We keep getting asked for one closer that covers most doors in offices, shops and schools, and our dealers are tired of stocking four sizes in two hands. I want an overhead hydraulic door closer that sits on the pull side of the door. One unit should do EN 1154 power sizes 2 to 5, so 13 Nm or less up to 37 Nm or more at the hinge near shut, adjusted on site, on left- and right-hand doors. Figure on 50,000 a year. I'd like it to leave our door at about 20 euros, so keep that in mind when you pick how things are made.

Doors go up to 1,250 mm wide and 100 kg, and many fold right back 180 degrees. The hinge pin stands 8 mm proud of the door face. Frames are flush with the door or up to 16 mm proud, and both get M5 threads for fixing. The covered unit on the door should stay within 300 mm long, 85 mm high and 50 mm deep. The whole thing should weigh under 2.5 kg, because the fitter holds it overhead.

The fitter needs separate settings for closing speed, for the final push into the latch (no more than the last 15 degrees) and for cushioning a thrown door, starting somewhere between 60 and 80 degrees. A badly set closer mustn't burst or break. Some doors are in unheated entrances: set to 5 s at 20 °C, the main closing swing should stay between 3 and 25 s from 40 °C down to -15 °C without anyone touching it. It has to last 500,000 cycles. It should look bright and seamless, with no fixings showing from below.

---

**What the door asks of the closer**

The hardest case is size 5: 37 Nm at the hinge with the door almost shut, then a 180 degree swing with the same springs. The second load is misuse. Someone throws the door open against the cushioning, or forces it shut against the oil. I rate the body at 60 bar and the spindle at 50 Nm, with relief valves to limit both.

**Getting leverage near shut**

1. *Two folding arms, not one arm in a rail.* The spindle sits 170 mm from the hinge. At shut the forearm's line passes 70 mm from the spindle and 240 mm from the hinge, which multiplies torque by 240/70 = 3.4. An arm in a rail lies almost along the frame at shut. With a 200 to 270 mm arm it gives (170 + 270)/270 = 1.6 to (170 + 200)/200 = 1.9, so it needs about twice the spindle torque, with larger springs, teeth and bearings, and a rail to pay for. The price of my choice is an elbow that stands 284 mm out from the door.

2. *Rack and pinion.* A 12-tooth, module 1.5 pinion has a 9 mm pitch radius. The full swing moves the piston about 33.6 mm, and its closing head then stops 2.3 mm short of the pinion's teeth.

3. *Two nested springs.* Together they give 54 N/mm, at a shear modulus of 81.5 GPa. An adjuster plate moves 17.5 mm along the bore and sets 484 to 1,423 N at shut. At the hinge, allowing 15% for friction, the top setting gives 1,423 N x 0.009 m x 3.4 x 0.85 = 37 Nm. A single 6 mm wire spring of the same rate and outside diameter would be about 106 mm long when solid, and only 87 mm is left at 180 degrees. The cover would grow to about 296 mm, using up the length allowance and lengthening the casting and bore. The nested pair stays about 7 mm short of solid. The coils are wound in opposite hands.

**Putting oil where the speed is set**

4. *One piston, two heads.* The heads divide the 32 mm bore into a closing chamber, a reservoir round the pinion and a spring chamber. They seal by fit alone, graded to 0.025 to 0.04 mm. At -15 °C the aluminium bore shrinks about 0.012 mm more than the steel piston, so even the tightest pair stays free.

5. *Ports covered by the piston.* In the last 10 degrees (5 mm of travel) the closing head covers the sweep port and leaves the latch valve in charge. On opening, the other head covers the bypass after 18.9 mm of travel, at 68 degrees, and the backcheck valve takes over.

6. *Needles that answer the temperature.* At the 5 s setting the narrowest gap is 0.048 mm on diameter. Over 20 K an acetal needle grows about 0.007 mm more than its port, which cuts the flow to roughly (0.041/0.048)³ = 0.6. I estimate 3.5 s at 40 °C. A brass needle would give about 2 s and miss the limit.

7. *Relief valves in the heads.* One opens at 25 bar when the door is thrown. The oil adds 2.0 kN to 3.2 kN of spring, and 5.2 kN x 9 mm = 47 Nm at the spindle before friction. The other opens at 50 bar if the door is forced shut.

**One unit for either hand**

8. The spindle has a square at both ends. For the other hand the body is turned over, and the hub comes up through the cover's second notch. A rubber blank shuts the idle one. This saves stocking a second version.

9. The forearm slides over 40 mm and is clamped by two screws. A third hole in the bar shifts that range by 16 mm, for flush or proud frames. The arm screw is countersunk flush, and the main arm turns 1.25 mm below the level of the bracket's lower flange. The head of the bracket's pin hangs 1.4 mm down, but the arm always stays well to one side of it.

**Materials and processes at 50,000 a year**

- **Body:** die-cast A380 aluminium, then machined. The barrel alone is about 110 cm³, so iron would add 0.5 kg and break the weight limit. At the plug seats the wall is 2.5 mm, and 60 bar gives 6 x 17.5/2.5 = 42 MPa. The two long galleries slope 12.5 degrees so that the drill and its bush clear the barrel. The casting is resin impregnated against porosity.
- **Cover:** 0.8 mm steel, deep drawn and chromed, because a folded one would show seams. Its screws are in the top wall, out of sight from below.
- **Piston:** C45, turned, with the rack cut across it and induction hardened, and the heads ground.
- **Pinion:** 16MnCr5, hobbed, case hardened and ground. Its 15.45 mm root circle lies above the 12 mm journals, so the hob runs out freely.
- **Caps and plugs:** free-cutting steel turned from bar, with O-ring grooves behind the threads.
- **Valves:** brass, with the needles moulded on.
- **Main arm:** 20 x 5 mm mild steel, blanked. At 50 Nm the section through the countersunk hub hole sees about 170 MPa, against 235 MPa yield.
- **Hub and pins:** cold formed. **Sleeve:** sawn tube. **Bracket:** progressive die. **Pivot bushes and adjuster plate:** sintered. These keep machining, and so cost, low.
- **Springs:** chrome-silicon wire, peened and preset.
- **Bought:** needle bearings, balls, O-rings, spring pins, clips, screws, the arms' washers and the elbow's bronze bush.

**Building it up**

1. Drive the sealing balls into the body's drillings.
2. Fit the piston's check and relief valves, and slide it in.
3. Mesh the pinion, add the thrust washers, and screw in both caps with their bearings and seals.
4. Screw in the end plug. Load the springs, then the spring plug with its adjuster, under a press.
5. Fill with oil under vacuum to 98%, which leaves room for expansion. Fit the valves, stake their mouths and leak test.
6. Weld the hub and elbow pin to the main arm, rivet the elbow, and rivet the bracket to the bar.
7. On site: screw on the body, fit the arm, join the forearm with its screws slack, fix the bracket, clamp the forearm, adjust, and screw on the cover.

**Checked against the brief**

- **Power, 13 to 37 Nm:** calculated at 12.6 to 37.1 Nm. Chrome-silicon wire's 79.5 GPa lowers the top end to 36.2 Nm, so size 5, for 1,250 mm and 100 kg doors, needs stronger springs. Both ends rest on the friction allowance; to be tested.
- **180 degrees:** met by the arms, springs and piston, with the clearances above. The cover then reaches 26 mm behind the shut door's face, so the wall there must stand further back. The buyer must say if it does.
- **Size:** met, 270 x 73 x 42 mm including the cover's screw heads, within 300 x 85 x 50.
- **Mass:** met by estimate, 2.0 kg plus about 0.1 kg of oil, against 2.5 kg.
- **Latch and cushioning:** met by layout, at 10 degrees (15 at most) and 68 (60 to 80), each on its own valve.
- **Temperature:** estimated at 3.5 s at 40 °C and 12.5 s at -15 °C, against 3 to 25 s; to be tested.
- **Both hands, both frames, M5 fixings:** met by the turned body, the bar's third hole and the 5.5 mm screw holes.
- **Misuse:** missed. With 15% friction the spindle sees 55 Nm against 50 as the backcheck's relief opens, and 64 at its full lift (35 bar), so it needs a weaker spring that holds no more than 18 bar at full lift. The other opens at 50 bar against 60 but holds 71 at full lift, and needs a softer spring. Relief pressures then to be tested.
- **500,000 cycles:** to be tested. At size 5 the inner spring is at its wire's fatigue limit, and plain spring wire would not last. Opening to 180 degrees takes it to about 1,400 MPa, so it must be redrawn for less stress. The arm's welds still need a fatigue sum.
- **Appearance:** met on the cover, which has no seam and no fixings in its front or underside. Missed at the bracket, where the pin's head shows from below, and the two screws at an angle. Before release a chromed cap must hide all three and still let the bar and main arm swing freely; it adds a piece to the cost. The model doesn't have this cap yet.
- **Cost:** not costed; quotes must be set against the 20 euros before release. The single version for both hands, the die-cast body and the cold-formed and sintered small parts serve it.

Two other weak spots stay open. The needle bearings sit in separate screwed caps, so their bores can be slightly out of line, and the final test must catch a stiff unit. The caps' lands, 0.2 mm loose in their seats, must fit closer. The hub has 1.6 degrees of play each way on its square, and the friction under its screw is too weak to take that out. The springs keep it against one side, but forcing the door shut can knock it across to the other, so the square needs a taper or a clamp.

design.py (build123d, millimetres) builds the pieces and their assembly, and ends with product, the parts list, where each made piece names the folder of its shop programs. Its other words: bodies: what moves as one, the first standing still; joins: how the copies of a body hold; joints: a tree, each at 0 in the pose drawn; after: joints that move first; holds_by: the pair that keeps a setting, or hand, or load; stops: copies that meet at the end of a range; loops: pins that close a linkage; couples: gears, screws, belts and cables; springs: their two ends; order: each copy with the way it comes from, and how far; show: about six seconds of the product at work; stands: false if it is held, hung or bolted down; mounted: what a wall, door or bench holds; hosted: borne by the machine named in part_of; part_of: the larger machine; yearly: how many are made in a year; spec: the ratings, loads, sizes and flows of such a product. Part 1 of 2:

FILE: design.py
"""Overhead hydraulic door closer, power sizes 2 to 5, on the pull side of a shut door.

x runs along the door from the spindle toward the hinge, y = 0 is the door's face, z = 0 the cover's underside.
"""
from math import acos, copysign, cos, degrees, pi, radians, sin, sqrt, tan

from build123d import *


UP = (Align.CENTER, Align.CENTER, Align.MIN)
DOWN = (Align.CENTER, Align.CENTER, Align.MAX)
POINT = tan(radians(31))  # height of a drill's point over its radius
LEAD_SLOPE = tan(radians(30))  # of the lead-in of an O-ring's bore

# Cover
COVER_L, COVER_H, COVER_D, COVER_T = 270, 70, 42, 0.8
COVER_CORNER_R, COVER_EDGE_R = 10, 2.5
COVER_X = -48  # middle of cover and body
# The top wall has a notch for the hub for each hand of door, the idle one shut by a blank, and two screws
NOTCH_W, BLANK_LAP, BLANK_LIP, BLANK_GRIP = 22, 1.5, 1, 0.08
COVER_M, COVER_PITCH, COVER_HOLE_D, COVER_PLAY, POST_SPAN = 4, 0.7, 4.5, 0.4, 214

# Body, about the bore's axis at the spindle. It is turned over for a door of the other hand
BORE_Y, BORE_Z = -20.5, (COVER_H + COVER_PLAY) / 2
BODY_L, BODY_D, BORE_D, SPRING_BORE_D, SPRING_BORE_X = 255, 40, 32, 32.5, -60
BODY_ENDS = (COVER_X - BODY_L / 2, COVER_X + BODY_L / 2)
SPINDLE_Y, BOSS_D, BOSS_Z, SPOT_D = 5, 30.6, 22.5, 31
DRAFT, SLIGHT_DRAFT, CAST_STOCK, CAST_CORNER_R, CAST_FILLET = 1.5, 1, 0.5, 1.5, 0.8
FOOT_W, FOOT_T, FOOT_Z, FOOT_STOCK, FOOT_SPOT_D = 13, 5, 33.5, 1.8, 10
FIX_X, FIX_Z, FIX_D = (COVER_X - 120, COVER_X + 120), 27, 5.5  # four M5 screws on 240 x 54
POST_X, POST_Y, POST_Z = (COVER_X - POST_SPAN / 2, COVER_X + POST_SPAN / 2), 13, COVER_H - COVER_T - BORE_Z
POST_D, POST_PILOT_D, POST_TAP_L, POST_DRILL_L = 10, 3.3, 10.5, 12
# Oil ways. As the door shuts, the piston drives oil through the sweep valve, and over the last 12 degrees through the latch
# valve; beyond 68 degrees of opening its other head drives it through the backcheck valve. Pressed balls stop the
# drillings' mouths
RIB_Y, RIB_W, RIB_Z, RIB_OVERRUN, WEB_W, VALVE_BOSS_Z = -12.5, 8, 24.5, 4, 4.2, 33.7
VALVES = {"sweep": (50, 1), "latch": (58.5, -1), "backcheck": (-55, -1)}  # x, top or bottom
RETURNS, BYPASS_X = {"sweep": 12, "latch": 42.5, "backcheck": -12.5}, -39.5
# Each gallery's mouth, far end, slope and rib height. The two long ones rise to mouths beside the spindle, so that jig bush,
# chuck and ram clear the barrel
GALLERY_SLOPE = 12.5
GALLERIES = {"sweep": (6.5, VALVES["sweep"][0], GALLERY_SLOPE, VALVE_BOSS_Z), "latch": (66, RETURNS["latch"], 0, RIB_Z),
             "backcheck": (-7, VALVES["backcheck"][0], GALLERY_SLOPE, VALVE_BOSS_Z)}
SLOPING = [name for name, (_, _, slope, _) in GALLERIES.items() if slope]
PORTS = [(x, VALVES[name][1], GALLERIES[name][3]) for name, x in (*RETURNS.items(), ("backcheck", BYPASS_X))]  # x, top or bottom, height
GALLERY_Z, GALLERY_BALL, PORT_BALL, BALL_FIT, BALL_SEAT_L, BALL_SUNK, PORT_END_Z = 19, 4, 3, 0.05, 5, 0.2, 6
GALLERY_D, PORT_D = GALLERY_BALL - 0.2, PORT_BALL - 0.2
VALVE_BOSS_D, VALVE_BORE_D, VALVE_SEAT_Z, VALVE_LEAD = 13, 4.8, 16.7, 0.35
VALVE_M, VALVE_PITCH, VALVE_TAP_L, VALVE_PILOT_L = 6, 0.75, 6.5, 7.7
STAKE_D, STAKE_H, STAKE_MARK = 5, 0.7, (6.6, 8.2, 0.65)  # the lip that stops a valve wide open; the punch's ring mark
# Thermostatic needle valve, from its seat: the acetal needle swells as the oil thins. With ISO VG 46 oil of viscosity
# index 300, a sweep of 5 s at 20 C takes 3.5 s at 40 C and 12.5 s at -15 C. Wide open, the tip leaves its port
NEEDLE_D, NEEDLE_TAPER, NEEDLE_TIP, NEEDLE_ROOT = 4, 0.12, -1.9, 4.2
STEM_D, STEM_END, STEM_NECK_D, STEM_NECK = 2.2, 0.8, 1.6, 1.8
VALVE_LAND_D, VALVE_GROOVE, VALVE_GROOVE_W, VALVE_GROOVE_D = 4.7, 5, 1.4, 3.1
VALVE_THREAD, VALVE_SLOT_W, VALVE_SLOT_H = (10.8, 13.8), 1, 1.2
# The needle seats with thread to spare, so that a thin moulding shuts too
VALVE_SHUT, VALVE_OPEN = 0.8, VALVE_BOSS_Z - STAKE_H - VALVE_SEAT_Z - VALVE_THREAD[1]
VALVE_LIFT = {"sweep": 1.2, "latch": 1.45, "backcheck": 1.25}  # 5 s from 90 to 12 degrees, then 1 s to shut

# Threaded closures, fitted with thread lock. The neck (diameter, width, land) holds an O-ring below the seat's lead-in
PLUG_M, PLUG_PITCH, PLUG_NECK, PLUG_SEAT_D, PLUG_TAP_L, PLUG_PILOT_L = 34, 1.5, (31.8, 2.6, 0.9), 35, 12.5, 15
PLUG_L, PLUG_FLANGE_D, PLUG_FLANGE_T = 10, 38, 1.5
PLUG_PIN_D, PLUG_PIN_L, PLUG_PIN_R = 4, 3.5, 12.5  # holes for a pin spanner
CAP_M, CAP_PITCH, CAP_NECK, CAP_SEAT_D = 24, 1, (22.6, 2, 0.7), 25
PLUG_SEAT_L, CAP_SEAT_L, LAND_PLAY = sum(PLUG_NECK[1:]), sum(CAP_NECK[1:]), 0.2
CAP_THREAD_L, CAP_NOSE_D, CAP_FLANGE_D, CAP_FLANGE_T, CAP_HEX, CAP_TOP = 7, 22.8, 28, 1.2, 22, 3.5
BEARING_D, BEARING_L, GLAND_L, SHAFT_CORD, LIP_D = 16, 10, 3.2, 2.5, 12.2  # seat of an HK1210 needle bearing
CUP_SEAT_D = BEARING_D - 0.023  # 16 N7 at its tightest: the drawn cup takes its size and its hold from the bore
WASHER_BORE, WASHER_D, WASHER_T, END_PLAY, SHOULDER_R = 13, 19, 1, 0.15, 0.5

# Pinion and rack
MODULE, TEETH, SHIFT, BACKLASH, PRESSURE_ANGLE, GEAR_W = 1.5, 12, 0.4, 0.1, 20, 18
PITCH_R, RACK_PITCH = MODULE * TEETH / 2, pi * MODULE
TIP_R, ROOT_R = PITCH_R + MODULE * (1 + SHIFT), PITCH_R - MODULE * (1.25 - SHIFT)
# The square's play takes up the scatter and plating of the hub's cold-formed socket; the springs keep it on one flank
JOURNAL_D, SQUARE, SQUARE_PLAY, SQUARE_CORNER_D, SQUARE_Z, SPINDLE_Z = 12, 9.5, 0.2, 11.8, 26.1, 33.9
SPINDLE_M, SPINDLE_TAP_L, SPINDLE_DRILL_L = 6, 14, 17
CAP_NOSE = GEAR_W / 2 + WASHER_T + END_PLAY - BOSS_Z
RACK_Y, RACK_W, RACK_GAPS = SPINDLE_Y - PITCH_R - MODULE * SHIFT, 17, range(-2, 9)
# Piston, graded to its bore for 0.025 to 0.04 of clearance. The nose centres the outer spring and seats the inner
PISTON_D, WAIST, HEADS, END_L, NOSE_D = BORE_D - 0.03, (-14, 47), (-22, 57), 14, 20
PISTON_ENDS = (WAIST[0] - END_L, WAIST[1] + END_L)
POCKET_Z, POCKET_D, CHECK_BALL, CHECK_POCKET_L, CHECK_SEAT_D, CHECK_PIN_D, CHECK_PIN_L, PIN_INSET = 4, 5, 4, 7.5, 2.5, 2, 8, 2
RELIEF_D, RELIEF_POCKET_L, RELIEF_SEAT_D, RELIEF_SEAT_L, RELIEF_SEAT_FIT, RELIEF_LIFT = 2, 12.4, 6, 3, 0.06, 0.6
# Power adjuster. The plate runs from the screw's collar to a cross pin; two lobes in grooves keep it from turning
PLATE_D, PLATE_T, PLATE_L, SPIGOT_D, PLATE_SINK_D, POWER_SET, POWER_TRAVEL = 32, 4.5, 9.5, 12, 10, 4, 17.5
KEYWAY_D, KEYWAY_Z, KEYWAY_L, KEY_PLAY = 8, 13.2, 33.5, 0.5
ADJUSTER_M, ADJUSTER_PITCH, ADJUSTER_L, ADJUSTER_STEM_L, COLLAR_T, RECESS_D, RECESS_L = 8, 1.25, 35, 13, 2.5, 19.5, 3
ADJUSTER_HEX, ADJUSTER_HEX_L, ECLIP_PLAY, PIN_D, STOP_PIN_L = 4, 5, 0.05, 3, 10
ADJUSTER_BLANK_D, ADJUSTER_THREAD = ADJUSTER_M - 0.65 * ADJUSTER_PITCH, COLLAR_T + ADJUSTER_PITCH
STOP_PIN_Z = COLLAR_T + POWER_TRAVEL + PLATE_L + PIN_D / 2
KEEPER_CLIP, KEEPER_Z = (10, 20, 1.2), RECESS_L - WASHER_T - PLUG_L - PLUG_FLANGE_T - 1.5  # DIN 6799: groove, outside, thickness
KEEPER_SHAFT_D, SEAL_LEAD_L = 11, 1.5  # the clip's end of the stem passes freely through the O-ring, which a cone then spreads
ADJUSTER_X = BODY_ENDS[0] + PLUG_L - RECESS_L + WASHER_T
PLATE_X = ADJUSTER_X + COLLAR_T + POWER_SET
OUTER_X, INNER_X = (PLATE_X + PLATE_T, HEADS[0]), (PLATE_X + PLATE_T, PISTON_ENDS[0])
# Springs: wire, outside diameter, active coils, free length. The nested pair, of opposite hands, gives 484 to 1423 N at the
# shut door, or 12.6 to 37 Nm at its hinge after 15% of friction; POWER_SET is size 3, 18 Nm
OUTER_SPRING, INNER_SPRING = (5.3, 31, 13, 148), (3.4, 19.2, 20, 140.5)
# The relief valves open at 50 bar if the door is forced shut, and at 25 bar if it is thrown into the backcheck
RELIEF_SPRING, BACKCHECK_SPRING = (0.7, 4.5, 4.5, 8.2), (0.6, 4.5, 4.5, 8.3)

# Arms
HUB_D, HUB_Z, HUB_SPIGOT_D, HUB_SPIGOT_L, HUB_HOLE_D, SOCKET_R = 20, BORE_Z + SQUARE_Z + 0.2, 9, 1.3, 6.6, 1
ARM_L, ARM_W, ARM_T, ARM_Z, ARM_ANGLE, EDGE_R = 270, 20, 5, 90.5, 253, 0.4
ARM_SINK_D = 13.44  # ISO 10642 M6: the screw lies flush, so that the arm passes under a frame that stands proud
HUB_RING_D, PIN_RING_D, RING_W, RING_H = 16.3, 10.5, 1.4, 0.5  # weld projections, as they stand once welded
FORE_L, FORE_ANGLE, ELBOW_GAP, ELBOW_COLLAR_D = 245, 88.1, 4.5, 14
SLEEVE_W, SLEEVE_H, SLEEVE_T, SLEEVE_R, SLEEVE_END, EYE_NECK = 18, 8, 1.5, 2, 173, 10
EYE_NOTCH_W, EYE_NOTCH_Z, EYE_NOTCH_AT, EYE_NOTCH_RISE = (2, 8), 2.2, 117, 33
BAR_W, BAR_T = 14, 4.5
# Forearm clamp and elbow. The two screws take the first two holes on a frame 16 proud of the door, the last two on a flush one
BAR_L, CLAMP_AT, CLAMP_PITCH, CLAMP_M, SLOT_W, SLOT_TRAVEL = 150, 114, 16, 5, 5.5, 40
CLAMP_HOLES = [CLAMP_AT + k * CLAMP_PITCH for k in range(3)]
SLOT_X, SLOT_L = FORE_L - CLAMP_AT - CLAMP_PITCH / 2, SLOT_TRAVEL + CLAMP_PITCH
TANG_L, TANG_PLAY, EYE_BORE_D, EYE_BUSH_L, EYE_RECESS_D = 8, 0.4, 8, 5, 10
PIVOT_D, PIVOT_PLAY, TAIL_D, TAIL_HEAD_D, TAIL_HEAD_T = 6, 0.1, 4.2, 6.6, 1.4
STUD_L, TAIL_WASHER_T, PIVOT_END_PLAY, LOCK_WASHER_T = 2, 0.8, 0.5, 0.6
# Bracket
BRACKET_L, BRACKET_H, BRACKET_T, BRACKET_R = 57, 15, 1.5, 1.2
BRACKET_PIN_X, BRACKET_PIN_Y, BRACKET_NOSE_R, BRACKET_END, BRACKET_CORNER_R, BRACKET_SCREWS = -6.5, -13, 7, 7.5, 2, 45
RIVET_HEAD_D, RIVET_HEAD_T = 12, 1.4
BUSH_D, BUSH_FIT, BUSH_L, BUSH_FLANGE_D = 9, 0.06, 2, 11
BUSH_FLANGE_T = (BRACKET_H - 2 * BRACKET_T - BAR_T - PIVOT_END_PLAY) / 2
DOOR_HINGE = (170, -8, 0)

SPINDLE = Vector(0, BORE_Y + SPINDLE_Y)
ELBOW = SPINDLE + Vector(ARM_L, 0).rotate(Axis.Z, ARM_ANGLE)
PIVOT = ELBOW + Vector(FORE_L, 0).rotate(Axis.Z, FORE_ANGLE)
SLEEVE_Z = ARM_Z + ARM_T + ELBOW_GAP
BAR_Z = SLEEVE_Z + SLEEVE_H - SLEEVE_T - BAR_T
RACK_X = PITCH_R * radians((ARM_ANGLE + 90) % (360 / TEETH))  # the gap that is in mesh


def section(points):
    """Half section of a round piece from (diameter, z) corners."""
    with BuildSketch(Plane.XZ) as half:
        Polygon(*[(d / 2, z) for d, z in points], align=None)
    return half.sketch


def drill(at, along, d, depth, point=POINT):
    """Cuts a drilled hole, with its point, in the part being built."""
    hole = Solid.revolve(section([(0, -1), (d, -1), (d, depth), (0, depth + point * d / 2)]).face(), 360, Axis.Z)
    add(Plane(at, z_dir=along) * hole, mode=Mode.SUBTRACT)


def ball_rise(seat_d):
    """Height of a valve ball's centre over the edge that it sits on."""
    return sqrt(CHECK_BALL**2 - seat_d**2) / 2


CHECK_DEPTH = CHECK_POCKET_L + POINT * (POCKET_D - CHECK_SEAT_D) / 2 - ball_rise(CHECK_SEAT_D)
RELIEF_DEPTH = RELIEF_SEAT_L + ball_rise(RELIEF_D)


def relief_ends(spring):
    """Depths of a relief spring's ends in the piston: on its ball, and on the pocket's floor."""
    wire, outer = spring[:2]
    return RELIEF_DEPTH + ball_rise(outer - 2 * wire), RELIEF_POCKET_L + POINT * (POCKET_D - outer) / 2


def gallery_axis(name):
    """A gallery's mouth, the way in, and its length."""
    (mouth, end, slope, _), side = GALLERIES[name], VALVES[name][1]
    far, out = Vector(end, RIB_Y, side * GALLERY_Z), Vector(mouth - end, 0, side * abs(mouth - end) * tan(radians(slope)))
    return far + out, -out.normalized(), out.length


def cover_form(inset, beyond=0):
    """The cover as a solid, face up, inset from its outside and running on beyond its rim at z = 0."""
    with BuildPart() as form:
        with Locations((0, 0, -beyond)):
            Box(COVER_L - 2 * inset, COVER_H - 2 * inset, COVER_D - inset + beyond, align=UP)
        fillet(form.edges().filter_by(Axis.Y).group_by(Axis.Z)[-1], COVER_CORNER_R - inset)
        sides = form.edges().group_by(Axis.Y)
        fillet([e for e in sides[0] + sides[-1] if e.center().Z > 1], COVER_EDGE_R - inset)
    return form.part


def make_cover():
    outside, inside = cover_form(0), cover_form(COVER_T)
    with BuildPart() as cover:
        add(outside)
        add(inside, mode=Mode.SUBTRACT)
        with BuildSketch(Plane.XZ.offset(-COVER_H / 2)):
            with Locations((-COVER_X, 0), (COVER_X, 0)):
                SlotCenterToCenter(-2 * SPINDLE.Y, NOTCH_W, rotation=90)
            with Locations(*[(x - COVER_X, -BORE_Y - POST_Y) for x in POST_X]):
                Circle(COVER_HOLE_D / 2)
        extrude(amount=2 * COVER_T, mode=Mode.SUBTRACT)
    return cover.part


def make_cover_blank():
    """A blind grommet that slides into a notch from the rim, its lips pinching the wall."""
    groove = (COVER_T - BLANK_GRIP) / 2
    with BuildPart() as blank:
        with BuildSketch():
            SlotCenterToCenter(-2 * SPINDLE.Y, NOTCH_W + BLANK_GRIP, rotation=90)
        extrude(amount=groove)
        with BuildSketch(Plane.XY.offset(groove)):
            SlotCenterToCenter(-2 * SPINDLE.Y, NOTCH_W + 2 * BLANK_LAP, rotation=90)
        extrude(amount=BLANK_LIP)
        mirror(about=Plane.XY)
        split(bisect_by=Plane.XZ, keep=Keep.TOP)
    return blank.part


def body_casting():
    """The body as cast, without its cored holes. It parts on the plane z = 0."""
    barrel = Pos(X=COVER_X) * Cylinder(BODY_D / 2, BODY_L + 2 * CAST_STOCK, rotation=(0, 90, 0))
    with BuildPart() as bosses:
        with BuildSketch():
            with Locations((0, SPINDLE_Y)):
                Circle(BOSS_D / 2)
        extrude(amount=BOSS_Z + CAST_STOCK, both=True, taper=SLIGHT_DRAFT)
        with BuildSketch():
            with Locations(*[(x, -BORE_Y - FOOT_T / 2) for x in FIX_X]):
                RectangleRounded(FOOT_W, FOOT_T + FOOT_STOCK, CAST_CORNER_R)
        extrude(amount=FOOT_Z, both=True, taper=SLIGHT_DRAFT)
        with BuildSketch():
            with Locations(*[(x, POST_Y) for x in POST_X]):
                Circle(POST_D / 2)
        extrude(amount=POST_Z + CAST_STOCK, both=True, taper=SLIGHT_DRAFT)
        add(barrel)
        fillet(bosses.edges(Select.NEW), CAST_FILLET)
    with BuildPart() as casting:
        add(barrel)
        for name, (mouth, end, slope, top) in GALLERIES.items():
            side, out = VALVES[name][1], copysign(1, mouth - end)
            front, back = mouth + out * (top - GALLERY_Z) / 3 * tan(radians(slope)), end - out * RIB_OVERRUN
            with BuildSketch(Plane.XY.offset(side * top)):
                with Locations(((front + back) / 2, RIB_Y)):
                    RectangleRounded(abs(front - back), RIB_W, CAST_CORNER_R)
            extrude(amount=top, dir=(0, 0, -side), taper=-SLIGHT_DRAFT)
            fillet(casting.edges(Select.NEW), CAST_FILLET)
        for x, side in VALVES.values():
            with BuildSketch():
                with Locations((x, RIB_Y)):
                    Circle(VALVE_BOSS_D / 2)
            extrude(amount=VALVE_BOSS_Z, dir=(0, 0, side), taper=DRAFT)
            fillet(casting.edges(Select.NEW), CAST_FILLET)
        # A sloping gallery's rib ends square to its drill, and a web joins it to the spindle's boss
        for at, way, _ in map(gallery_axis, SLOPING):
            drill(at - way * 2, way, 2 * RIB_W, 2, 0)
            with BuildSketch(Plane.XY.offset(copysign(BOSS_Z, at.Z))):
                with Locations((at.X + copysign(1, way.X), RIB_Y + RIB_W / 2)):
                    RectangleRounded(WEB_W, WEB_W, CAST_CORNER_R)
            extrude(amount=BOSS_Z, dir=(0, 0, -at.Z), taper=-SLIGHT_DRAFT)
        add(bosses)
    return casting.part


def lead_in(at, along, d, length):
    """Cuts the cone that takes an O-ring into a bore."""
    drill(at, along, d + 2 * length * LEAD_SLOPE, 0, 1 / LEAD_SLOPE)

def make_body(staked=True):
    casting = body_casting()
    with BuildPart() as body:
        add(casting)
        # Mounting face and screw seats
        split(bisect_by=Plane.XZ.offset(BORE_Y), keep=Keep.TOP)
        for x in FIX_X:
            for z in (FIX_Z, -FIX_Z):
                drill((x, -BORE_Y - FOOT_T - 1, z), (0, 1, 0), FOOT_SPOT_D, 1, 0)
                drill((x, -BORE_Y - FOOT_T, z), (0, 1, 0), FIX_D, FOOT_T)
        # Cylinder, spring chamber, M34 x 1.5 plug seats and the adjuster plate's grooves
        drill((BODY_ENDS[0], 0, 0), (1, 0, 0), BORE_D, BODY_L, 0)
        for x, way, pilot in ((BODY_ENDS[0], 1, SPRING_BORE_X - BODY_ENDS[0]), (BODY_ENDS[1], -1, PLUG_PILOT_L)):
            for d, depth in ((2 * BODY_D, 0), (PLUG_SEAT_D, PLUG_SEAT_L), (PLUG_M, PLUG_TAP_L), (SPRING_BORE_D, pilot)):
                drill((x, 0, 0), (way, 0, 0), d, depth, 0)
            lead_in((x, 0, 0), (way, 0, 0), PLUG_SEAT_D, PLUG_NECK[2])
        for z in (KEYWAY_Z, -KEYWAY_Z):
            drill((BODY_ENDS[0], 0, z), (1, 0, 0), KEYWAY_D, KEYWAY_L, 0)
        # Spindle bore, M24 x 1 cap seats and the cover's posts
        for side in (1, -1):
            drill((0, SPINDLE_Y, side * VALVE_BOSS_Z), (0, 0, -side), SPOT_D, VALVE_BOSS_Z - BOSS_Z, 0)
            for d, depth in ((CAP_SEAT_D, CAP_SEAT_L), (CAP_M, BOSS_Z + 1)):
                drill((0, SPINDLE_Y, side * BOSS_Z), (0, 0, -side), d, depth, 0)
            lead_in((0, SPINDLE_Y, side * BOSS_Z), (0, 0, -side), CAP_SEAT_D, CAP_NECK[2])
            for x in POST_X:
                for d, depth, point in ((POST_D, 0, 0), (COVER_M, POST_TAP_L, 0), (POST_PILOT_D, POST_DRILL_L, POINT)):
                    drill((x, POST_Y, side * POST_Z), (0, 0, -side), d, depth, point)
        # Galleries, ports and valve seats
        for at, way, length in map(gallery_axis, GALLERIES):
            drill(at, way, GALLERY_D, length)
            drill(at, way, GALLERY_BALL - BALL_FIT, BALL_SEAT_L, 0)
        for x, side, top in PORTS:
            drill((x, RIB_Y, side * top), (0, 0, -side), PORT_D, top - PORT_END_Z)
            drill((x, RIB_Y, side * top), (0, 0, -side), PORT_BALL - BALL_FIT, BALL_SEAT_L, 0)
        for x, side in VALVES.values():
            for d, depth in ((VALVE_M, VALVE_TAP_L), (VALVE_M - VALVE_PITCH, VALVE_PILOT_L), (VALVE_BORE_D, VALVE_BOSS_Z - VALVE_SEAT_Z),
                             (NEEDLE_D, VALVE_BOSS_Z - PORT_END_Z)):
                drill((x, RIB_Y, side * VALVE_BOSS_Z), (0, 0, -side), d, depth, 0)
            lead_in((x, RIB_Y, side * (VALVE_BOSS_Z - VALVE_PILOT_L)), (0, 0, -side), VALVE_BORE_D, VALVE_LEAD)
        # Once the valves are in, a ring punch stakes their mouths
        if staked:
            inner, outer, depth = STAKE_MARK
            with Locations(*[Plane((x, RIB_Y, side * VALVE_BOSS_Z), z_dir=(0, 0, -side)) for x, side in VALVES.values()]):
                add(make_ring(STAKE_D, VALVE_M, STAKE_H))
                add(Solid.revolve(section([(inner, 0), (outer, 0), (outer, depth)]).face(), 360, Axis.Z), mode=Mode.SUBTRACT)
    return body.part


def piston_outline(stock=0):
    (left, right), (a, b), d = PISTON_ENDS, HEADS, PISTON_D + 2 * stock
    return [(NOSE_D - 0.6, left), (NOSE_D, left + 0.3), (NOSE_D, a), (d - 0.6, a), (d, a + 0.3),
            (d, b - 0.3), (d - 0.6, b), (NOSE_D, b), (NOSE_D, right - 0.3), (NOSE_D - 0.6, right)]


def make_piston():
    flank = tan(radians(PRESSURE_ANGLE)) * MODULE
    with BuildPart() as piston:
        revolve(Plane.YZ * section([(0, PISTON_ENDS[0]), *piston_outline(), (0, PISTON_ENDS[1])]), Axis.X)
        roots = piston.edges().filter_by(GeomType.CIRCLE).filter_by(lambda e: abs(2 * e.radius - NOSE_D) < 0.01)
        fillet(roots.sort_by(Axis.X)[1:3], SHOULDER_R)
        with BuildSketch(Plane.YZ.offset(WAIST[0])):
            Circle(BORE_D)
            with Locations((RACK_Y + MODULE, 0)):
                Rectangle(BORE_D, RACK_W, align=(Align.MAX, Align.CENTER), mode=Mode.SUBTRACT)
        extrude(amount=WAIST[1] - WAIST[0], mode=Mode.SUBTRACT)
        fillet(piston.edges().filter_by(GeomType.LINE).filter_by(lambda e: min(abs(e.center().X - x) for x in WAIST) < 0.01), SHOULDER_R)
        with BuildSketch():
            with Locations(*[(RACK_X + k * RACK_PITCH, RACK_Y) for k in RACK_GAPS]):
                top, root = RACK_PITCH / 4 + flank, RACK_PITCH / 4 - 1.25 * flank
                Polygon((-top, MODULE), (-root, -1.25 * MODULE), (root, -1.25 * MODULE), (top, MODULE), align=None)
        extrude(amount=RACK_W, both=True, mode=Mode.SUBTRACT)
        # In each head a check valve, its ball trapped by a pin, and a relief valve
        for x, way in zip(PISTON_ENDS, (1, -1)):
            for d, depth in ((POCKET_D, CHECK_POCKET_L), (CHECK_SEAT_D, END_L + 0.5)):
                drill((x, 0, -POCKET_Z), (way, 0, 0), d, depth)
            drill((x + way * PIN_INSET, 0, -NOSE_D / 2), (0, 0, 1), CHECK_PIN_D, CHECK_PIN_L)
            for d, depth in ((RELIEF_SEAT_D, RELIEF_SEAT_L + 0.6), (POCKET_D, RELIEF_POCKET_L), (RELIEF_D, END_L + 0.5)):
                drill((x, 0, POCKET_Z), (way, 0, 0), d, depth)
    return piston.part


RELIEF_SEAT = [(RELIEF_SEAT_D - 0.4, -RELIEF_SEAT_L), (RELIEF_SEAT_D + RELIEF_SEAT_FIT, 0.5 - RELIEF_SEAT_L), (RELIEF_SEAT_D + RELIEF_SEAT_FIT, 0)]


def make_relief_seat():
    with BuildPart() as seat:
        revolve(section([(RELIEF_D, -RELIEF_SEAT_L), *RELIEF_SEAT, (RELIEF_D, 0)]), Axis.Z)
    return seat.part


def pinion_outline(stock=0):
    """From the gear's face to one end."""
    d = JOURNAL_D + 2 * stock
    return [(2 * TIP_R, GEAR_W / 2), (d, GEAR_W / 2), (d, SQUARE_Z - 0.6), (SQUARE_CORNER_D, SQUARE_Z),
            (SQUARE_CORNER_D, SPINDLE_Z - 0.4), (SQUARE_CORNER_D - 0.5, SPINDLE_Z)]


def tooth_gap():
    """The space between two involute teeth, about +x."""
    base = PITCH_R * cos(radians(PRESSURE_ANGLE))
    involute = lambda r: tan(acos(base / r)) - acos(base / r)
    half = (RACK_PITCH / 2 - 2 * SHIFT * MODULE * tan(radians(PRESSURE_ANGLE)) + BACKLASH) / (2 * PITCH_R) - involute(PITCH_R)
    flank = [Vector(r, 0).rotate(Axis.Z, degrees(half + involute(r))) for r in (base + (TIP_R + 0.1 - base) * (k / 5) ** 1.5 for k in range(6))]
    foot = Vector(ROOT_R, 0).rotate(Axis.Z, degrees(half))
    with BuildSketch() as gap:
        with BuildLine():
            Polyline((ROOT_R, 0), foot, flank[0])
            Spline(*flank)
            Line(flank[-1], (TIP_R + 1, 0))
            mirror(about=Plane.XZ)
        make_face()
    return gap.sketch


def make_pinion():
    outline, gap = pinion_outline(), tooth_gap()
    with BuildPart() as pinion:
        revolve(section([(0, -SPINDLE_Z), *[(d, -z) for d, z in outline[::-1]], *outline, (0, SPINDLE_Z)]), Axis.Z)
        journals = pinion.edges().filter_by(GeomType.CIRCLE).filter_by(lambda e: abs(2 * e.radius - JOURNAL_D) < 0.01)
        fillet(journals.filter_by_position(Axis.Z, -GEAR_W, GEAR_W), SHOULDER_R)
        with BuildSketch():
            with PolarLocations(0, TEETH, start_angle=180 / TEETH):
                add(gap)
        extrude(amount=GEAR_W / 2, both=True, mode=Mode.SUBTRACT)
        for side in (1, -1):
            with BuildSketch(Plane.XY.offset(side * SQUARE_Z)):
                Circle(JOURNAL_D)
                Rectangle(SQUARE - SQUARE_PLAY, SQUARE - SQUARE_PLAY, mode=Mode.SUBTRACT)
            extrude(amount=side * JOURNAL_D, mode=Mode.SUBTRACT)
            drill((0, 0, side * SPINDLE_Z), (0, 0, -side), SPINDLE_M - 1, SPINDLE_DRILL_L)
            drill((0, 0, side * SPINDLE_Z), (0, 0, -side), SPINDLE_M, SPINDLE_TAP_L, 0)
    return pinion.part


def make_ring(bore, outside, length):
    with BuildPart() as ring:
        Cylinder(outside / 2, length, align=UP)
        Cylinder(bore / 2, length, align=UP, mode=Mode.SUBTRACT)
    return ring.part


def make_thrust_washer():
    return make_ring(WASHER_BORE, WASHER_D, WASHER_T)


def neck(m, seat_d, flange_d, d, width, land):
    """From the end of a closure's thread, through its O-ring groove and land, to the flange's rim."""
    return [(m, -land - width), (d, -land - width), (d, -land), (seat_d - LAND_PLAY, -land), (seat_d - LAND_PLAY, 0), (flange_d, 0)]


CAP_NOSE_OUTLINE = [(CAP_NOSE_D - 0.6, CAP_NOSE), (CAP_NOSE_D, CAP_NOSE + 0.3), (CAP_NOSE_D, -CAP_THREAD_L), (CAP_M, 0.6 - CAP_THREAD_L)]
GLAND_Z = CAP_NOSE + BEARING_L + GLAND_L


def make_bearing_cap():
    with BuildPart() as cap:
        revolve(section([(CUP_SEAT_D, CAP_NOSE), *CAP_NOSE_OUTLINE, *neck(CAP_M, CAP_SEAT_D, CAP_FLANGE_D, *CAP_NECK), (CAP_FLANGE_D, CAP_FLANGE_T),
                         (LIP_D, CAP_FLANGE_T), (LIP_D, GLAND_Z), (CUP_SEAT_D, GLAND_Z)]), Axis.Z)
        with BuildSketch(Plane.XY.offset(CAP_FLANGE_T)):
            RegularPolygon(CAP_HEX / 2, 6, major_radius=False)
            Circle(LIP_D / 2, mode=Mode.SUBTRACT)
        extrude(amount=CAP_TOP - CAP_FLANGE_T)
    return cap.part


PLUG_NOSE_OUTLINE = [(PLUG_M - 2, -PLUG_L), (PLUG_M, 1 - PLUG_L)]
PLUG_RIM = [(PLUG_FLANGE_D, PLUG_FLANGE_T - 0.4), (PLUG_FLANGE_D - 0.8, PLUG_FLANGE_T)]
PLUG_GLAND = [(LIP_D, PLUG_FLANGE_T), (LIP_D, RECESS_L + GLAND_L - PLUG_L), (BEARING_D, RECESS_L + GLAND_L - PLUG_L),
              (BEARING_D, RECESS_L - PLUG_L), (RECESS_D, RECESS_L - PLUG_L), (RECESS_D, -PLUG_L)]


def make_end_plug(inside=((0, PLUG_FLANGE_T), (0, -PLUG_L))):
    with BuildPart() as plug:
        revolve(section([*PLUG_NOSE_OUTLINE, *neck(PLUG_M, PLUG_SEAT_D, PLUG_FLANGE_D, *PLUG_NECK), *PLUG_RIM, *inside]), Axis.Z)
        for x in (PLUG_PIN_R, -PLUG_PIN_R):
            drill((x, 0, PLUG_FLANGE_T), (0, 0, -1), PLUG_PIN_D, PLUG_PIN_L)
    return plug.part


def make_spring_plug():
    return make_end_plug(PLUG_GLAND)


def adjuster_outline(shank):
    """The collar's bearing face is at z = 0, the thread points to +z."""
    cone = KEEPER_Z + KEEPER_CLIP[2] + ECLIP_PLAY
    return [(0, -ADJUSTER_STEM_L), (KEEPER_SHAFT_D - 1, -ADJUSTER_STEM_L), (KEEPER_SHAFT_D, 0.5 - ADJUSTER_STEM_L),
            (KEEPER_SHAFT_D, cone), (JOURNAL_D, cone + SEAL_LEAD_L), (JOURNAL_D, 0), (WASHER_D - 1, 0),
            (WASHER_D - 1, COLLAR_T), (ADJUSTER_BLANK_D, COLLAR_T), (ADJUSTER_BLANK_D, ADJUSTER_THREAD), (shank, ADJUSTER_THREAD + 0.4),
            (shank, ADJUSTER_L - 0.5), (shank - 1, ADJUSTER_L), (0, ADJUSTER_L)]


def make_adjuster_screw():
    groove = Pos(Z=KEEPER_Z) * make_ring(*KEEPER_CLIP[:2], KEEPER_CLIP[2] + ECLIP_PLAY)
    with BuildPart() as screw:
        revolve(section(adjuster_outline(ADJUSTER_M)), Axis.Z)
        add(groove, mode=Mode.SUBTRACT)
        drill((ADJUSTER_M / 2, 0, STOP_PIN_Z), (-1, 0, 0), PIN_D, ADJUSTER_M)
        with BuildSketch(Plane.XY.offset(-ADJUSTER_STEM_L)):
            RegularPolygon(ADJUSTER_HEX / 2, 6, major_radius=False)
        extrude(amount=ADJUSTER_HEX_L, mode=Mode.SUBTRACT)
    return screw.part


def plate_outline():
    with BuildSketch() as outline:
        Circle(PLATE_D / 2)
        with Locations((KEYWAY_Z, 0), (-KEYWAY_Z, 0)):
            Circle((KEYWAY_D - KEY_PLAY) / 2)
        fillet(outline.vertices(), 1)
    return outline.sketch


def make_adjuster_plate():
    outline = plate_outline()
    with BuildPart() as plate:
        extrude(outline, PLATE_T)
        Cylinder(SPIGOT_D / 2, PLATE_L, align=UP)
        drill((0, 0, 0), (0, 0, 1), ADJUSTER_M, PLATE_L)
        drill((0, 0, 0), (0, 0, 1), PLATE_SINK_D, 0, 1)
    return plate.part


def make_spring(spring, ends):
    wire, outer = spring[:2]
    return make_ring(outer - 2 * wire, outer, ends[1] - ends[0])


VALVE = [(STEM_D, STEM_END), (STEM_D, NEEDLE_ROOT), (VALVE_LAND_D, NEEDLE_ROOT), (VALVE_LAND_D, VALVE_THREAD[0]),
         (VALVE_M, VALVE_THREAD[0] + 0.5), (VALVE_M, VALVE_THREAD[1])]
VALVE_GROOVES = [(STEM_NECK_D, STEM_NECK), (VALVE_GROOVE_D, VALVE_GROOVE)]  # the needle's key, the O-ring's


def make_valve():
    grooves = [Pos(Z=z) * make_ring(d, VALVE_M, VALVE_GROOVE_W) for d, z in VALVE_GROOVES]
    with BuildPart() as valve:
        revolve(section([(0, STEM_END), *VALVE, (0, VALVE_THREAD[1])]), Axis.Z)
        add(grooves, mode=Mode.SUBTRACT)
        with Locations((0, 0, VALVE_THREAD[1])):
            Box(2 * VALVE_M, VALVE_SLOT_W, VALVE_SLOT_H, align=DOWN, mode=Mode.SUBTRACT)
    return valve.part


NEEDLE = [(0, NEEDLE_TIP), *[(NEEDLE_D + NEEDLE_TAPER * (z + VALVE_SHUT), z) for z in (NEEDLE_TIP, NEEDLE_ROOT)], (0, NEEDLE_ROOT)]


def make_needle():
    valve = make_valve()
    with BuildPart() as needle:
        revolve(section(NEEDLE), Axis.Z)
        add(valve, mode=Mode.SUBTRACT)
    return needle.part


def projection(d, z, root):
    """A weld ring of mean diameter d, from inside to outside: its land lies at z, its flanks run back to root."""
    return [(d - RING_W - 2 * RING_H, root), (d - RING_W, z), (d + RING_W, z), (d + RING_W + 2 * RING_H, root)]


HUB_L, SOCKET_L = ARM_Z - HUB_Z, BORE_Z + SPINDLE_Z - HUB_Z
HUB_SHOULDER = HUB_L - RING_H
HUB = [(0, 0), (HUB_D - 1, 0), (HUB_D, 0.5), (HUB_D, HUB_SHOULDER - 0.4), (HUB_D - 0.8, HUB_SHOULDER), *projection(HUB_RING_D, HUB_L, HUB_SHOULDER)[::-1],
       (HUB_SPIGOT_D - 0.1, HUB_SHOULDER), (HUB_SPIGOT_D - 0.1, HUB_L + HUB_SPIGOT_L), (0, HUB_L + HUB_SPIGOT_L)]


def make_hub():
    with BuildPart() as hub:
        revolve(section(HUB), Axis.Z)
        with BuildSketch():
            RectangleRounded(SQUARE, SQUARE, SOCKET_R)
        extrude(amount=SOCKET_L, mode=Mode.SUBTRACT)
        drill((0, 0, 0), (0, 0, 1), HUB_HOLE_D, HUB_L + ARM_T)
    return hub.part


def make_main_arm():
    with BuildPart() as arm:
        with BuildSketch():
            with Locations((ARM_L / 2, 0)):
                SlotCenterToCenter(ARM_L, ARM_W)
        extrude(amount=ARM_T)
        fillet(arm.edges().filter_by(Plane.XY), EDGE_R)
        drill((0, 0, ARM_T), (0, 0, -1), HUB_SPIGOT_D, ARM_T)
        drill((0, 0, ARM_T), (0, 0, -1), ARM_SINK_D, 0, 1)
        drill((ARM_L, 0, ARM_T), (0, 0, -1), PIVOT_D, STUD_L)
    return arm.part


def riveted(shoulder, grip, formed=True):
    """A pin's tail from its shoulder: riveted over, or straight and of the same volume."""
    end = shoulder + grip
    if formed:
        return [(TAIL_D, shoulder), (TAIL_D, end), (TAIL_HEAD_D, end), (TAIL_HEAD_D, end + TAIL_HEAD_T), (0, end + TAIL_HEAD_T)]
    end += TAIL_HEAD_T * (TAIL_HEAD_D / TAIL_D) ** 2
    return [(TAIL_D, shoulder), (TAIL_D, end), (0, end)]


def elbow_pin_outline(formed=True):
    d, shoulder = PIVOT_D - PIVOT_PLAY, ELBOW_GAP + EYE_BUSH_L + PIVOT_END_PLAY
    return [(0, 0.2 - STUD_L), (d, 0.2 - STUD_L), (d, RING_H), *projection(PIN_RING_D, 0, RING_H),
            (ELBOW_COLLAR_D - 0.8, RING_H), (ELBOW_COLLAR_D, RING_H + 0.4), (ELBOW_COLLAR_D, ELBOW_GAP - 0.4), (ELBOW_COLLAR_D - 0.8, ELBOW_GAP),
            (d, ELBOW_GAP), (d, shoulder), *riveted(shoulder, TAIL_WASHER_T, formed)]


def bracket_pin_outline(formed=True):
    d, shoulder = PIVOT_D - PIVOT_PLAY, BRACKET_H - BRACKET_T
    return [(0, -RIVET_HEAD_T), (RIVET_HEAD_D - 1, -RIVET_HEAD_T), (RIVET_HEAD_D, 0.5 - RIVET_HEAD_T), (RIVET_HEAD_D, 0), (d, 0), (d, shoulder),
            *riveted(shoulder, BRACKET_T, formed)]


def make_pin(outline):
    with BuildPart() as pin:
        revolve(section(outline), Axis.Z)
    return pin.part


def make_elbow_pin(formed=True):
    return make_pin(elbow_pin_outline(formed))


def make_bracket_pin(formed=True):
    return make_pin(bracket_pin_outline(formed))

def make_elbow_eye(bore=EYE_BORE_D):
    with BuildPart() as eye:
        with BuildSketch():
            Circle(SLEEVE_W / 2)
            Rectangle(EYE_NECK, SLEEVE_W, align=(Align.MIN, Align.CENTER))
        extrude(amount=SLEEVE_H)
        fillet([e for e in eye.edges().filter_by(Plane.XY) if e.center().X < EYE_NECK - 1], SLEEVE_R)
        with BuildSketch(Plane.YZ.offset(EYE_NECK)):
            with Locations((0, SLEEVE_H / 2)):
                RectangleRounded(SLEEVE_W - 2 * SLEEVE_T - TANG_PLAY, SLEEVE_H - 2 * SLEEVE_T - TANG_PLAY, 1)
        extrude(amount=TANG_L)
        drill((0, 0, SLEEVE_H), (0, 0, -1), bore, SLEEVE_H)
        drill((0, 0, SLEEVE_H), (0, 0, -1), EYE_RECESS_D, SLEEVE_H - EYE_BUSH_L, 0)
        # A vee notch at each side of the nose
        for side in (1, -1):
            root = Vector(SLEEVE_W / 2, 0, EYE_NOTCH_Z).rotate(Axis.Z, side * EYE_NOTCH_AT)
            inward = Vector(1, 0, tan(radians(EYE_NOTCH_RISE))).rotate(Axis.Z, -side * 45)
            with BuildSketch(Plane(root, x_dir=Vector(0, 1, 0).rotate(Axis.Z, -side * 45), z_dir=inward)):
                floor, mouth = (w / 2 for w in EYE_NOTCH_W)
                Polygon((-floor, 0), (floor, 0), (mouth, SLEEVE_H), (-mouth, SLEEVE_H), align=None)
            extrude(amount=SLEEVE_W, both=True, mode=Mode.SUBTRACT)
    return eye.part


def make_sleeve():
    with BuildPart() as sleeve:
        with BuildSketch(Plane.YZ.offset(EYE_NECK)):
            RectangleRounded(SLEEVE_W, SLEEVE_H, SLEEVE_R)
            RectangleRounded(SLEEVE_W - 2 * SLEEVE_T, SLEEVE_H - 2 * SLEEVE_T, SLEEVE_R - SLEEVE_T, mode=Mode.SUBTRACT)
        extrude(amount=SLEEVE_END - EYE_NECK)
        with BuildSketch():
            with Locations((SLOT_X, 0)):
                SlotCenterToCenter(SLOT_L, SLOT_W)
        extrude(amount=SLEEVE_H, mode=Mode.SUBTRACT)
    return sleeve.part


def make_forearm_bar():
    with BuildPart() as bar:
        with BuildSketch():
            with Locations((BAR_L / 2, 0)):
                SlotCenterToCenter(BAR_L, BAR_W)
        extrude(amount=BAR_T)
        fillet(bar.edges().filter_by(Plane.XY), EDGE_R)
        Hole(BUSH_D / 2)
        with Locations(*[(x, 0) for x in CLAMP_HOLES]):
            Hole(CLAMP_M / 2)
    return bar.part


def make_pivot_bush():
    with BuildPart() as bush:
        Cylinder(BUSH_FLANGE_D / 2, BUSH_FLANGE_T, align=UP)
        Cylinder((BUSH_D + BUSH_FIT) / 2, BUSH_L, align=DOWN)
        Hole(PIVOT_D / 2)
    return bush.part


def flange_corners():
    """The free edge of a flange as (x, depth from the back, radius): two slopes that run into the nose round the pin."""
    pin, ends = Vector(BRACKET_PIN_X, -BRACKET_PIN_Y), [Vector(side * BRACKET_L / 2, BRACKET_END) for side in (1, -1)]
    a, b = [(pin - end).rotate(Axis.Z, -side * (90 - degrees(acos(BRACKET_NOSE_R / (pin - end).length)))) for end, side in zip(ends, (1, -1))]
    apex = ends[0] + a * ((ends[1] - ends[0]).cross(b).Z / a.cross(b).Z)
    return [(ends[0].X, ends[0].Y, BRACKET_CORNER_R), (apex.X, apex.Y, BRACKET_NOSE_R), (ends[1].X, ends[1].Y, BRACKET_CORNER_R)]


def make_bracket():
    corners = flange_corners()
    with BuildPart() as bracket:
        with BuildSketch(Plane.YZ):
            RectangleRounded(BRACKET_L, BRACKET_H, BRACKET_R + BRACKET_T, align=(Align.MAX, Align.CENTER))
            with Locations((-BRACKET_T, 0)):
                RectangleRounded(BRACKET_L, BRACKET_H - 2 * BRACKET_T, BRACKET_R, align=(Align.MAX, Align.CENTER), mode=Mode.SUBTRACT)
        extrude(amount=BRACKET_L / 2, both=True)
        with BuildSketch() as plan:
            Polygon((BRACKET_L / 2, 0), (-BRACKET_L / 2, 0), *[(x, -depth) for x, depth, _ in corners[::-1]], align=None)
            for x, depth, radius in corners:
                fillet(plan.vertices().sort_by_distance((x, -depth))[0], radius)
        extrude(amount=BRACKET_H, both=True, mode=Mode.INTERSECT)
        drill((BRACKET_PIN_X, BRACKET_PIN_Y, 0), (0, 0, -1), PIVOT_D, BRACKET_H)
        drill((BRACKET_PIN_X, BRACKET_PIN_Y, 0), (0, 0, 1), TAIL_D + PIVOT_PLAY, BRACKET_H)
        for x in (BRACKET_SCREWS / 2, -BRACKET_SCREWS / 2):
            drill((x, 0, 0), (0, -1, 0), FIX_D, BRACKET_T)
    return bracket.part


def make_pan_screw(m, length):
    """ISO 7045 with its cross recess."""
    head_d, head_h = {4: (8, 3.1), 5: (9.5, 3.7)}[m]
    with BuildPart() as screw:
        Cylinder(head_d / 2, head_h, align=UP)
        fillet(screw.edges().sort_by(Axis.Z)[-1], 0.44 * m)
        Cylinder(m / 2, length, align=DOWN)
        for plane in (Plane.XZ, Plane.YZ):
            with BuildSketch(plane):
                Polygon((-m / 2, head_h), (-0.8, 1), (0.8, 1), (m / 2, head_h), align=None)
            extrude(amount=0.55, both=True, mode=Mode.SUBTRACT)
    return screw.part


def make_button_screw():
    """ISO 7380 M5 x 6."""
    with BuildPart() as screw:
        revolve(section([(0, -6), (5, -6), (5, 0), (9.5, 0), (9.5, 0.4), (8.6, 1.1), (6.6, 2.1), (3.8, 2.75), (0, 2.75)]), Axis.Z)
        with BuildSketch(Plane.XY.offset(1)):
            RegularPolygon(1.5, 6, major_radius=False)
        extrude(amount=2, mode=Mode.SUBTRACT)
    return screw.part


def make_countersunk_screw():
    """ISO 10642 M6 x 35."""
    with BuildPart() as screw:
        revolve(section([(0, -35), (6, -35), (6, 3 - ARM_SINK_D / 2), (ARM_SINK_D, 0), (0, 0)]), Axis.Z)
        with BuildSketch():
            RegularPolygon(2, 6, major_radius=False)
        extrude(amount=-2.5, mode=Mode.SUBTRACT)
    return screw.part


def make_e_clip(groove, outside, thickness):
    with BuildPart() as clip:
        with BuildSketch():
            Circle(outside / 2)
            Circle(groove / 2, mode=Mode.SUBTRACT)
            Rectangle(outside, 0.82 * groove, align=(Align.MIN, Align.CENTER), mode=Mode.SUBTRACT)
        extrude(amount=thickness)
    return clip.part


def make_o_ring(bore, cord):
    return Torus((bore + cord) / 2, cord / 2)


def copies(name, *numbers):
    return [f"{name}-{n}" for n in numbers]


def in_body(x=0, y=0, z=0):
    return [x, BORE_Y + y, BORE_Z + z]


def in_piston(end, depth, z):
    """A point so deep in the piston's spring end (0) or closing end (1)."""
    return in_body(PISTON_ENDS[end] + (depth, -depth)[end], 0, z)


def facing(at, way):
    return Plane(at, z_dir=way).location


if __name__ == "__main__":
    body = Location(in_body())
    caps = [facing(in_body(0, SPINDLE_Y, side * BOSS_Z), (0, 0, side)) for side in (1, -1)]
    spring_end, closing_end = [facing(in_body(x), (way, 0, 0)) for x, way in zip(BODY_ENDS, (-1, 1))]
    valves = [facing(in_body(x, RIB_Y, side * (VALVE_SEAT_Z + VALVE_LIFT[name])), (0, 0, side)) for name, (x, side) in VALVES.items()]
    along = lambda x: facing(in_body(x), (1, 0, 0))
    heads = [facing(in_piston(end, 0, POCKET_Z), (way, 0, 0)) for end, way in enumerate((1, -1))]
    adjuster = along(ADJUSTER_X)
    arm = Location(SPINDLE, ARM_ANGLE)
    forearm = Location(ELBOW, FORE_ANGLE) * Pos(Z=SLEEVE_Z)
    bar = Location(PIVOT, FORE_ANGLE + 180) * Pos(Z=BAR_Z)
    bracket = Pos(PIVOT.X - BRACKET_PIN_X, PIVOT.Y - BRACKET_PIN_Y, BAR_Z + BAR_T / 2)
    needle, cap, valve, washer, bush = make_needle(), make_bearing_cap(), make_valve(), make_thrust_washer(), make_pivot_bush()
    bearing, shaft_seal, ball = make_ring(JOURNAL_D + 0.03, BEARING_D, BEARING_L), make_o_ring(JOURNAL_D, SHAFT_CORD), Sphere(CHECK_BALL / 2)
    pan_screw, clamps = make_pan_screw(5, 12), [bar * Pos(x, 0, BAR_T + SLEEVE_T) for x in CLAMP_HOLES[:2]]

    assembly = Compound(children=[
        Pos(COVER_X, 0, COVER_H / 2) * Rot(X=90) * make_cover(),  # Cover-1
        Pos(2 * COVER_X, 0, COVER_H - COVER_T / 2) * make_cover_blank(),  # Cover blank-1
        *[Pos(x, BORE_Y + POST_Y, COVER_H) * make_pan_screw(COVER_M, 10) for x in POST_X],  # Cover screw
        body * make_body(),  # Body-1
        *[facing(in_body(x, -BORE_Y - FOOT_T, z), (0, -1, 0)) * pan_screw for x in FIX_X for z in (FIX_Z, -FIX_Z)],  # Body screw
        *[Pos(in_body(x, RIB_Y, side * (top - PORT_BALL / 2 - BALL_SUNK))) * Sphere(PORT_BALL / 2) for x, side, top in PORTS],  # Port ball
        *[body * Pos(at + way * (GALLERY_BALL / 2 + BALL_SUNK)) * Sphere(GALLERY_BALL / 2) for at, way, _ in map(gallery_axis, GALLERIES)],  # Gallery ball
        *[place * valve for place in valves],  # Valve
        *[place * needle for place in valves],  # Needle
        *[place * Pos(Z=VALVE_GROOVE + VALVE_GROOVE_W / 2) * make_o_ring(3, 1) for place in valves],  # Valve seal
        body * make_piston(),  # Piston-1
        *[Pos(in_piston(end, CHECK_DEPTH, -POCKET_Z)) * ball for end in (0, 1)],  # Check ball
        *[Pos(in_piston(end, PIN_INSET, -NOSE_D / 2)) * make_ring(1.2, CHECK_PIN_D, CHECK_PIN_L) for end in (0, 1)],  # Check pin
        heads[0] * Pos(Z=relief_ends(BACKCHECK_SPRING)[0]) * make_spring(BACKCHECK_SPRING, relief_ends(BACKCHECK_SPRING)),  # Backcheck spring-1
        heads[1] * Pos(Z=relief_ends(RELIEF_SPRING)[0]) * make_spring(RELIEF_SPRING, relief_ends(RELIEF_SPRING)),  # Relief spring-1
        *[place * Pos(Z=RELIEF_DEPTH) * ball for place in heads],  # Relief ball
        *[place * Rot(X=180) * make_relief_seat() for place in heads],  # Relief seat
        arm * Pos(Z=BORE_Z) * make_pinion(),  # Pinion-1
        *[place * Pos(Z=CAP_NOSE - WASHER_T) * washer for place in caps],  # Thrust washer
        adjuster * Pos(Z=-WASHER_T) * washer,  # Thrust washer-3
        *[place * cap for place in caps],  # Bearing cap
        *[place * Pos(Z=CAP_NOSE) * bearing for place in caps],  # Needle bearing
        *[place * Pos(Z=GLAND_Z - SHAFT_CORD / 2) * shaft_seal for place in caps],  # Shaft seal
        adjuster * Pos(Z=SHAFT_CORD / 2 - WASHER_T - GLAND_L) * shaft_seal,  # Shaft seal-3
        *[place * Pos(Z=CAP_NECK[1] / 2 - CAP_SEAT_L) * make_o_ring(22, 1.5) for place in caps],  # Cap seal
        closing_end * make_end_plug(),  # End plug-1
        spring_end * make_spring_plug(),  # Spring plug-1
        *[place * Pos(Z=PLUG_NECK[1] / 2 - PLUG_SEAT_L) * make_o_ring(31, 2) for place in (closing_end, spring_end)],  # Plug seal
        adjuster * make_adjuster_screw(),  # Adjuster screw-1
        adjuster * Pos(-STOP_PIN_L / 2, 0, STOP_PIN_Z) * Rot(Y=90) * make_ring(1.8, PIN_D, STOP_PIN_L),  # Stop pin-1
        adjuster * Pos(Z=KEEPER_Z) * make_e_clip(*KEEPER_CLIP),  # Keeper clip-1
        along(PLATE_X) * make_adjuster_plate(),  # Adjuster plate-1
        along(OUTER_X[0]) * make_spring(OUTER_SPRING, OUTER_X),  # Outer spring-1
        along(INNER_X[0]) * make_spring(INNER_SPRING, INNER_X),  # Inner spring-1
        arm * Pos(Z=HUB_Z) * make_hub(),  # Hub-1
        arm * Pos(Z=ARM_Z) * make_main_arm(),  # Main arm-1
        arm * Pos(Z=ARM_Z + ARM_T) * make_countersunk_screw(),  # Arm screw-1
        arm * Pos(ARM_L, 0, ARM_Z + ARM_T) * make_elbow_pin(),  # Elbow pin-1
        forearm * Pos(Z=EYE_BUSH_L + PIVOT_END_PLAY) * make_ring(4.3, 9, TAIL_WASHER_T),  # Elbow washer-1
        forearm * make_ring(PIVOT_D, EYE_BORE_D, EYE_BUSH_L),  # Elbow bush-1
        forearm * make_elbow_eye(),  # Elbow eye-1
        forearm * Pos(Z=SLEEVE_H / 2) * make_sleeve(),  # Sleeve-1
        bar * make_forearm_bar(),  # Forearm bar-1
        *[place * make_ring(5.3, 10, LOCK_WASHER_T) for place in clamps],  # Clamp washer
        *[place * Pos(Z=LOCK_WASHER_T) * make_button_screw() for place in clamps],  # Clamp screw
        *[bar * place * bush for place in (Pos(Z=BAR_T), Rot(X=180))],  # Pivot bush
        bracket * make_bracket(),  # Bracket-1
        bracket * Pos(BRACKET_PIN_X, BRACKET_PIN_Y, -BRACKET_H / 2) * make_bracket_pin(),  # Bracket pin-1
        *[bracket * Pos(x, -BRACKET_T, 0) * Rot(90, 0, 30) * pan_screw for x in (-BRACKET_SCREWS / 2, BRACKET_SCREWS / 2)],  # Bracket screw
    ])

X, Y, Z = [1, 0, 0], [0, 1, 0], [0, 0, 1]
NX, NY, NZ = [-1, 0, 0], [0, -1, 0], [0, 0, -1]
CASE, FREE_CUTTING, HEADING, MILD = "case-hardening steel 16MnCr5", "free-cutting steel 11SMnPb30", "cold-heading steel C10C", "mild steel S235"
RATED_BAR, RATED_NM = 60, 50  # a door forced shut against the relief valve; the backcheck's relief pressure with the springs at their strongest
FORE_WAY = list((PIVOT - ELBOW).normalized())


def made(name, material, finish, **more):
    return {name: {"folder": name.lower().replace(" ", "_"), "material": material, "finish": finish, **more}}


def thread(male, d, pitch, start, end):
    return {"male": male, "d": d, "pitch": pitch, "from": list(start), "to": list(end)}


def put(names, way=None, travel=40):
    return {"put": [names] if isinstance(names, str) else names, **({"from": way, "travel": travel} if way else {})}


def group(name, *steps):
    return {"group": name, "steps": list(steps)}


def valve_range(valve):
    """Degrees from the drawn setting to shut and to wide open."""
    return [360 * (lift - VALVE_LIFT[valve]) / VALVE_PITCH for lift in (VALVE_SHUT, VALVE_OPEN)]


def oil_way(valve, bypassed=False):
    """From a valve's port to its return port."""
    (start, side), (shut, wide) = VALVES[valve], valve_range(valve)
    ports = [in_body(x, RIB_Y, side * (VALVE_SEAT_Z + NEEDLE_TIP - 1)) for x in (start, RETURNS[valve])]
    return {"of": "oil", "bar": RATED_BAR, "in": ports[0], "out": ports[1], "open": {valve: wide}, **({} if bypassed else {"shut": {valve: shut}})}


RELIEFS = {"backcheck relief": ("Backcheck spring-1", BACKCHECK_SPRING), "relief": ("Relief spring-1", RELIEF_SPRING)}
PLUG_THREAD = [thread(True, PLUG_M, PLUG_PITCH, (0, 0, -PLUG_SEAT_L), (0, 0, -PLUG_L))]
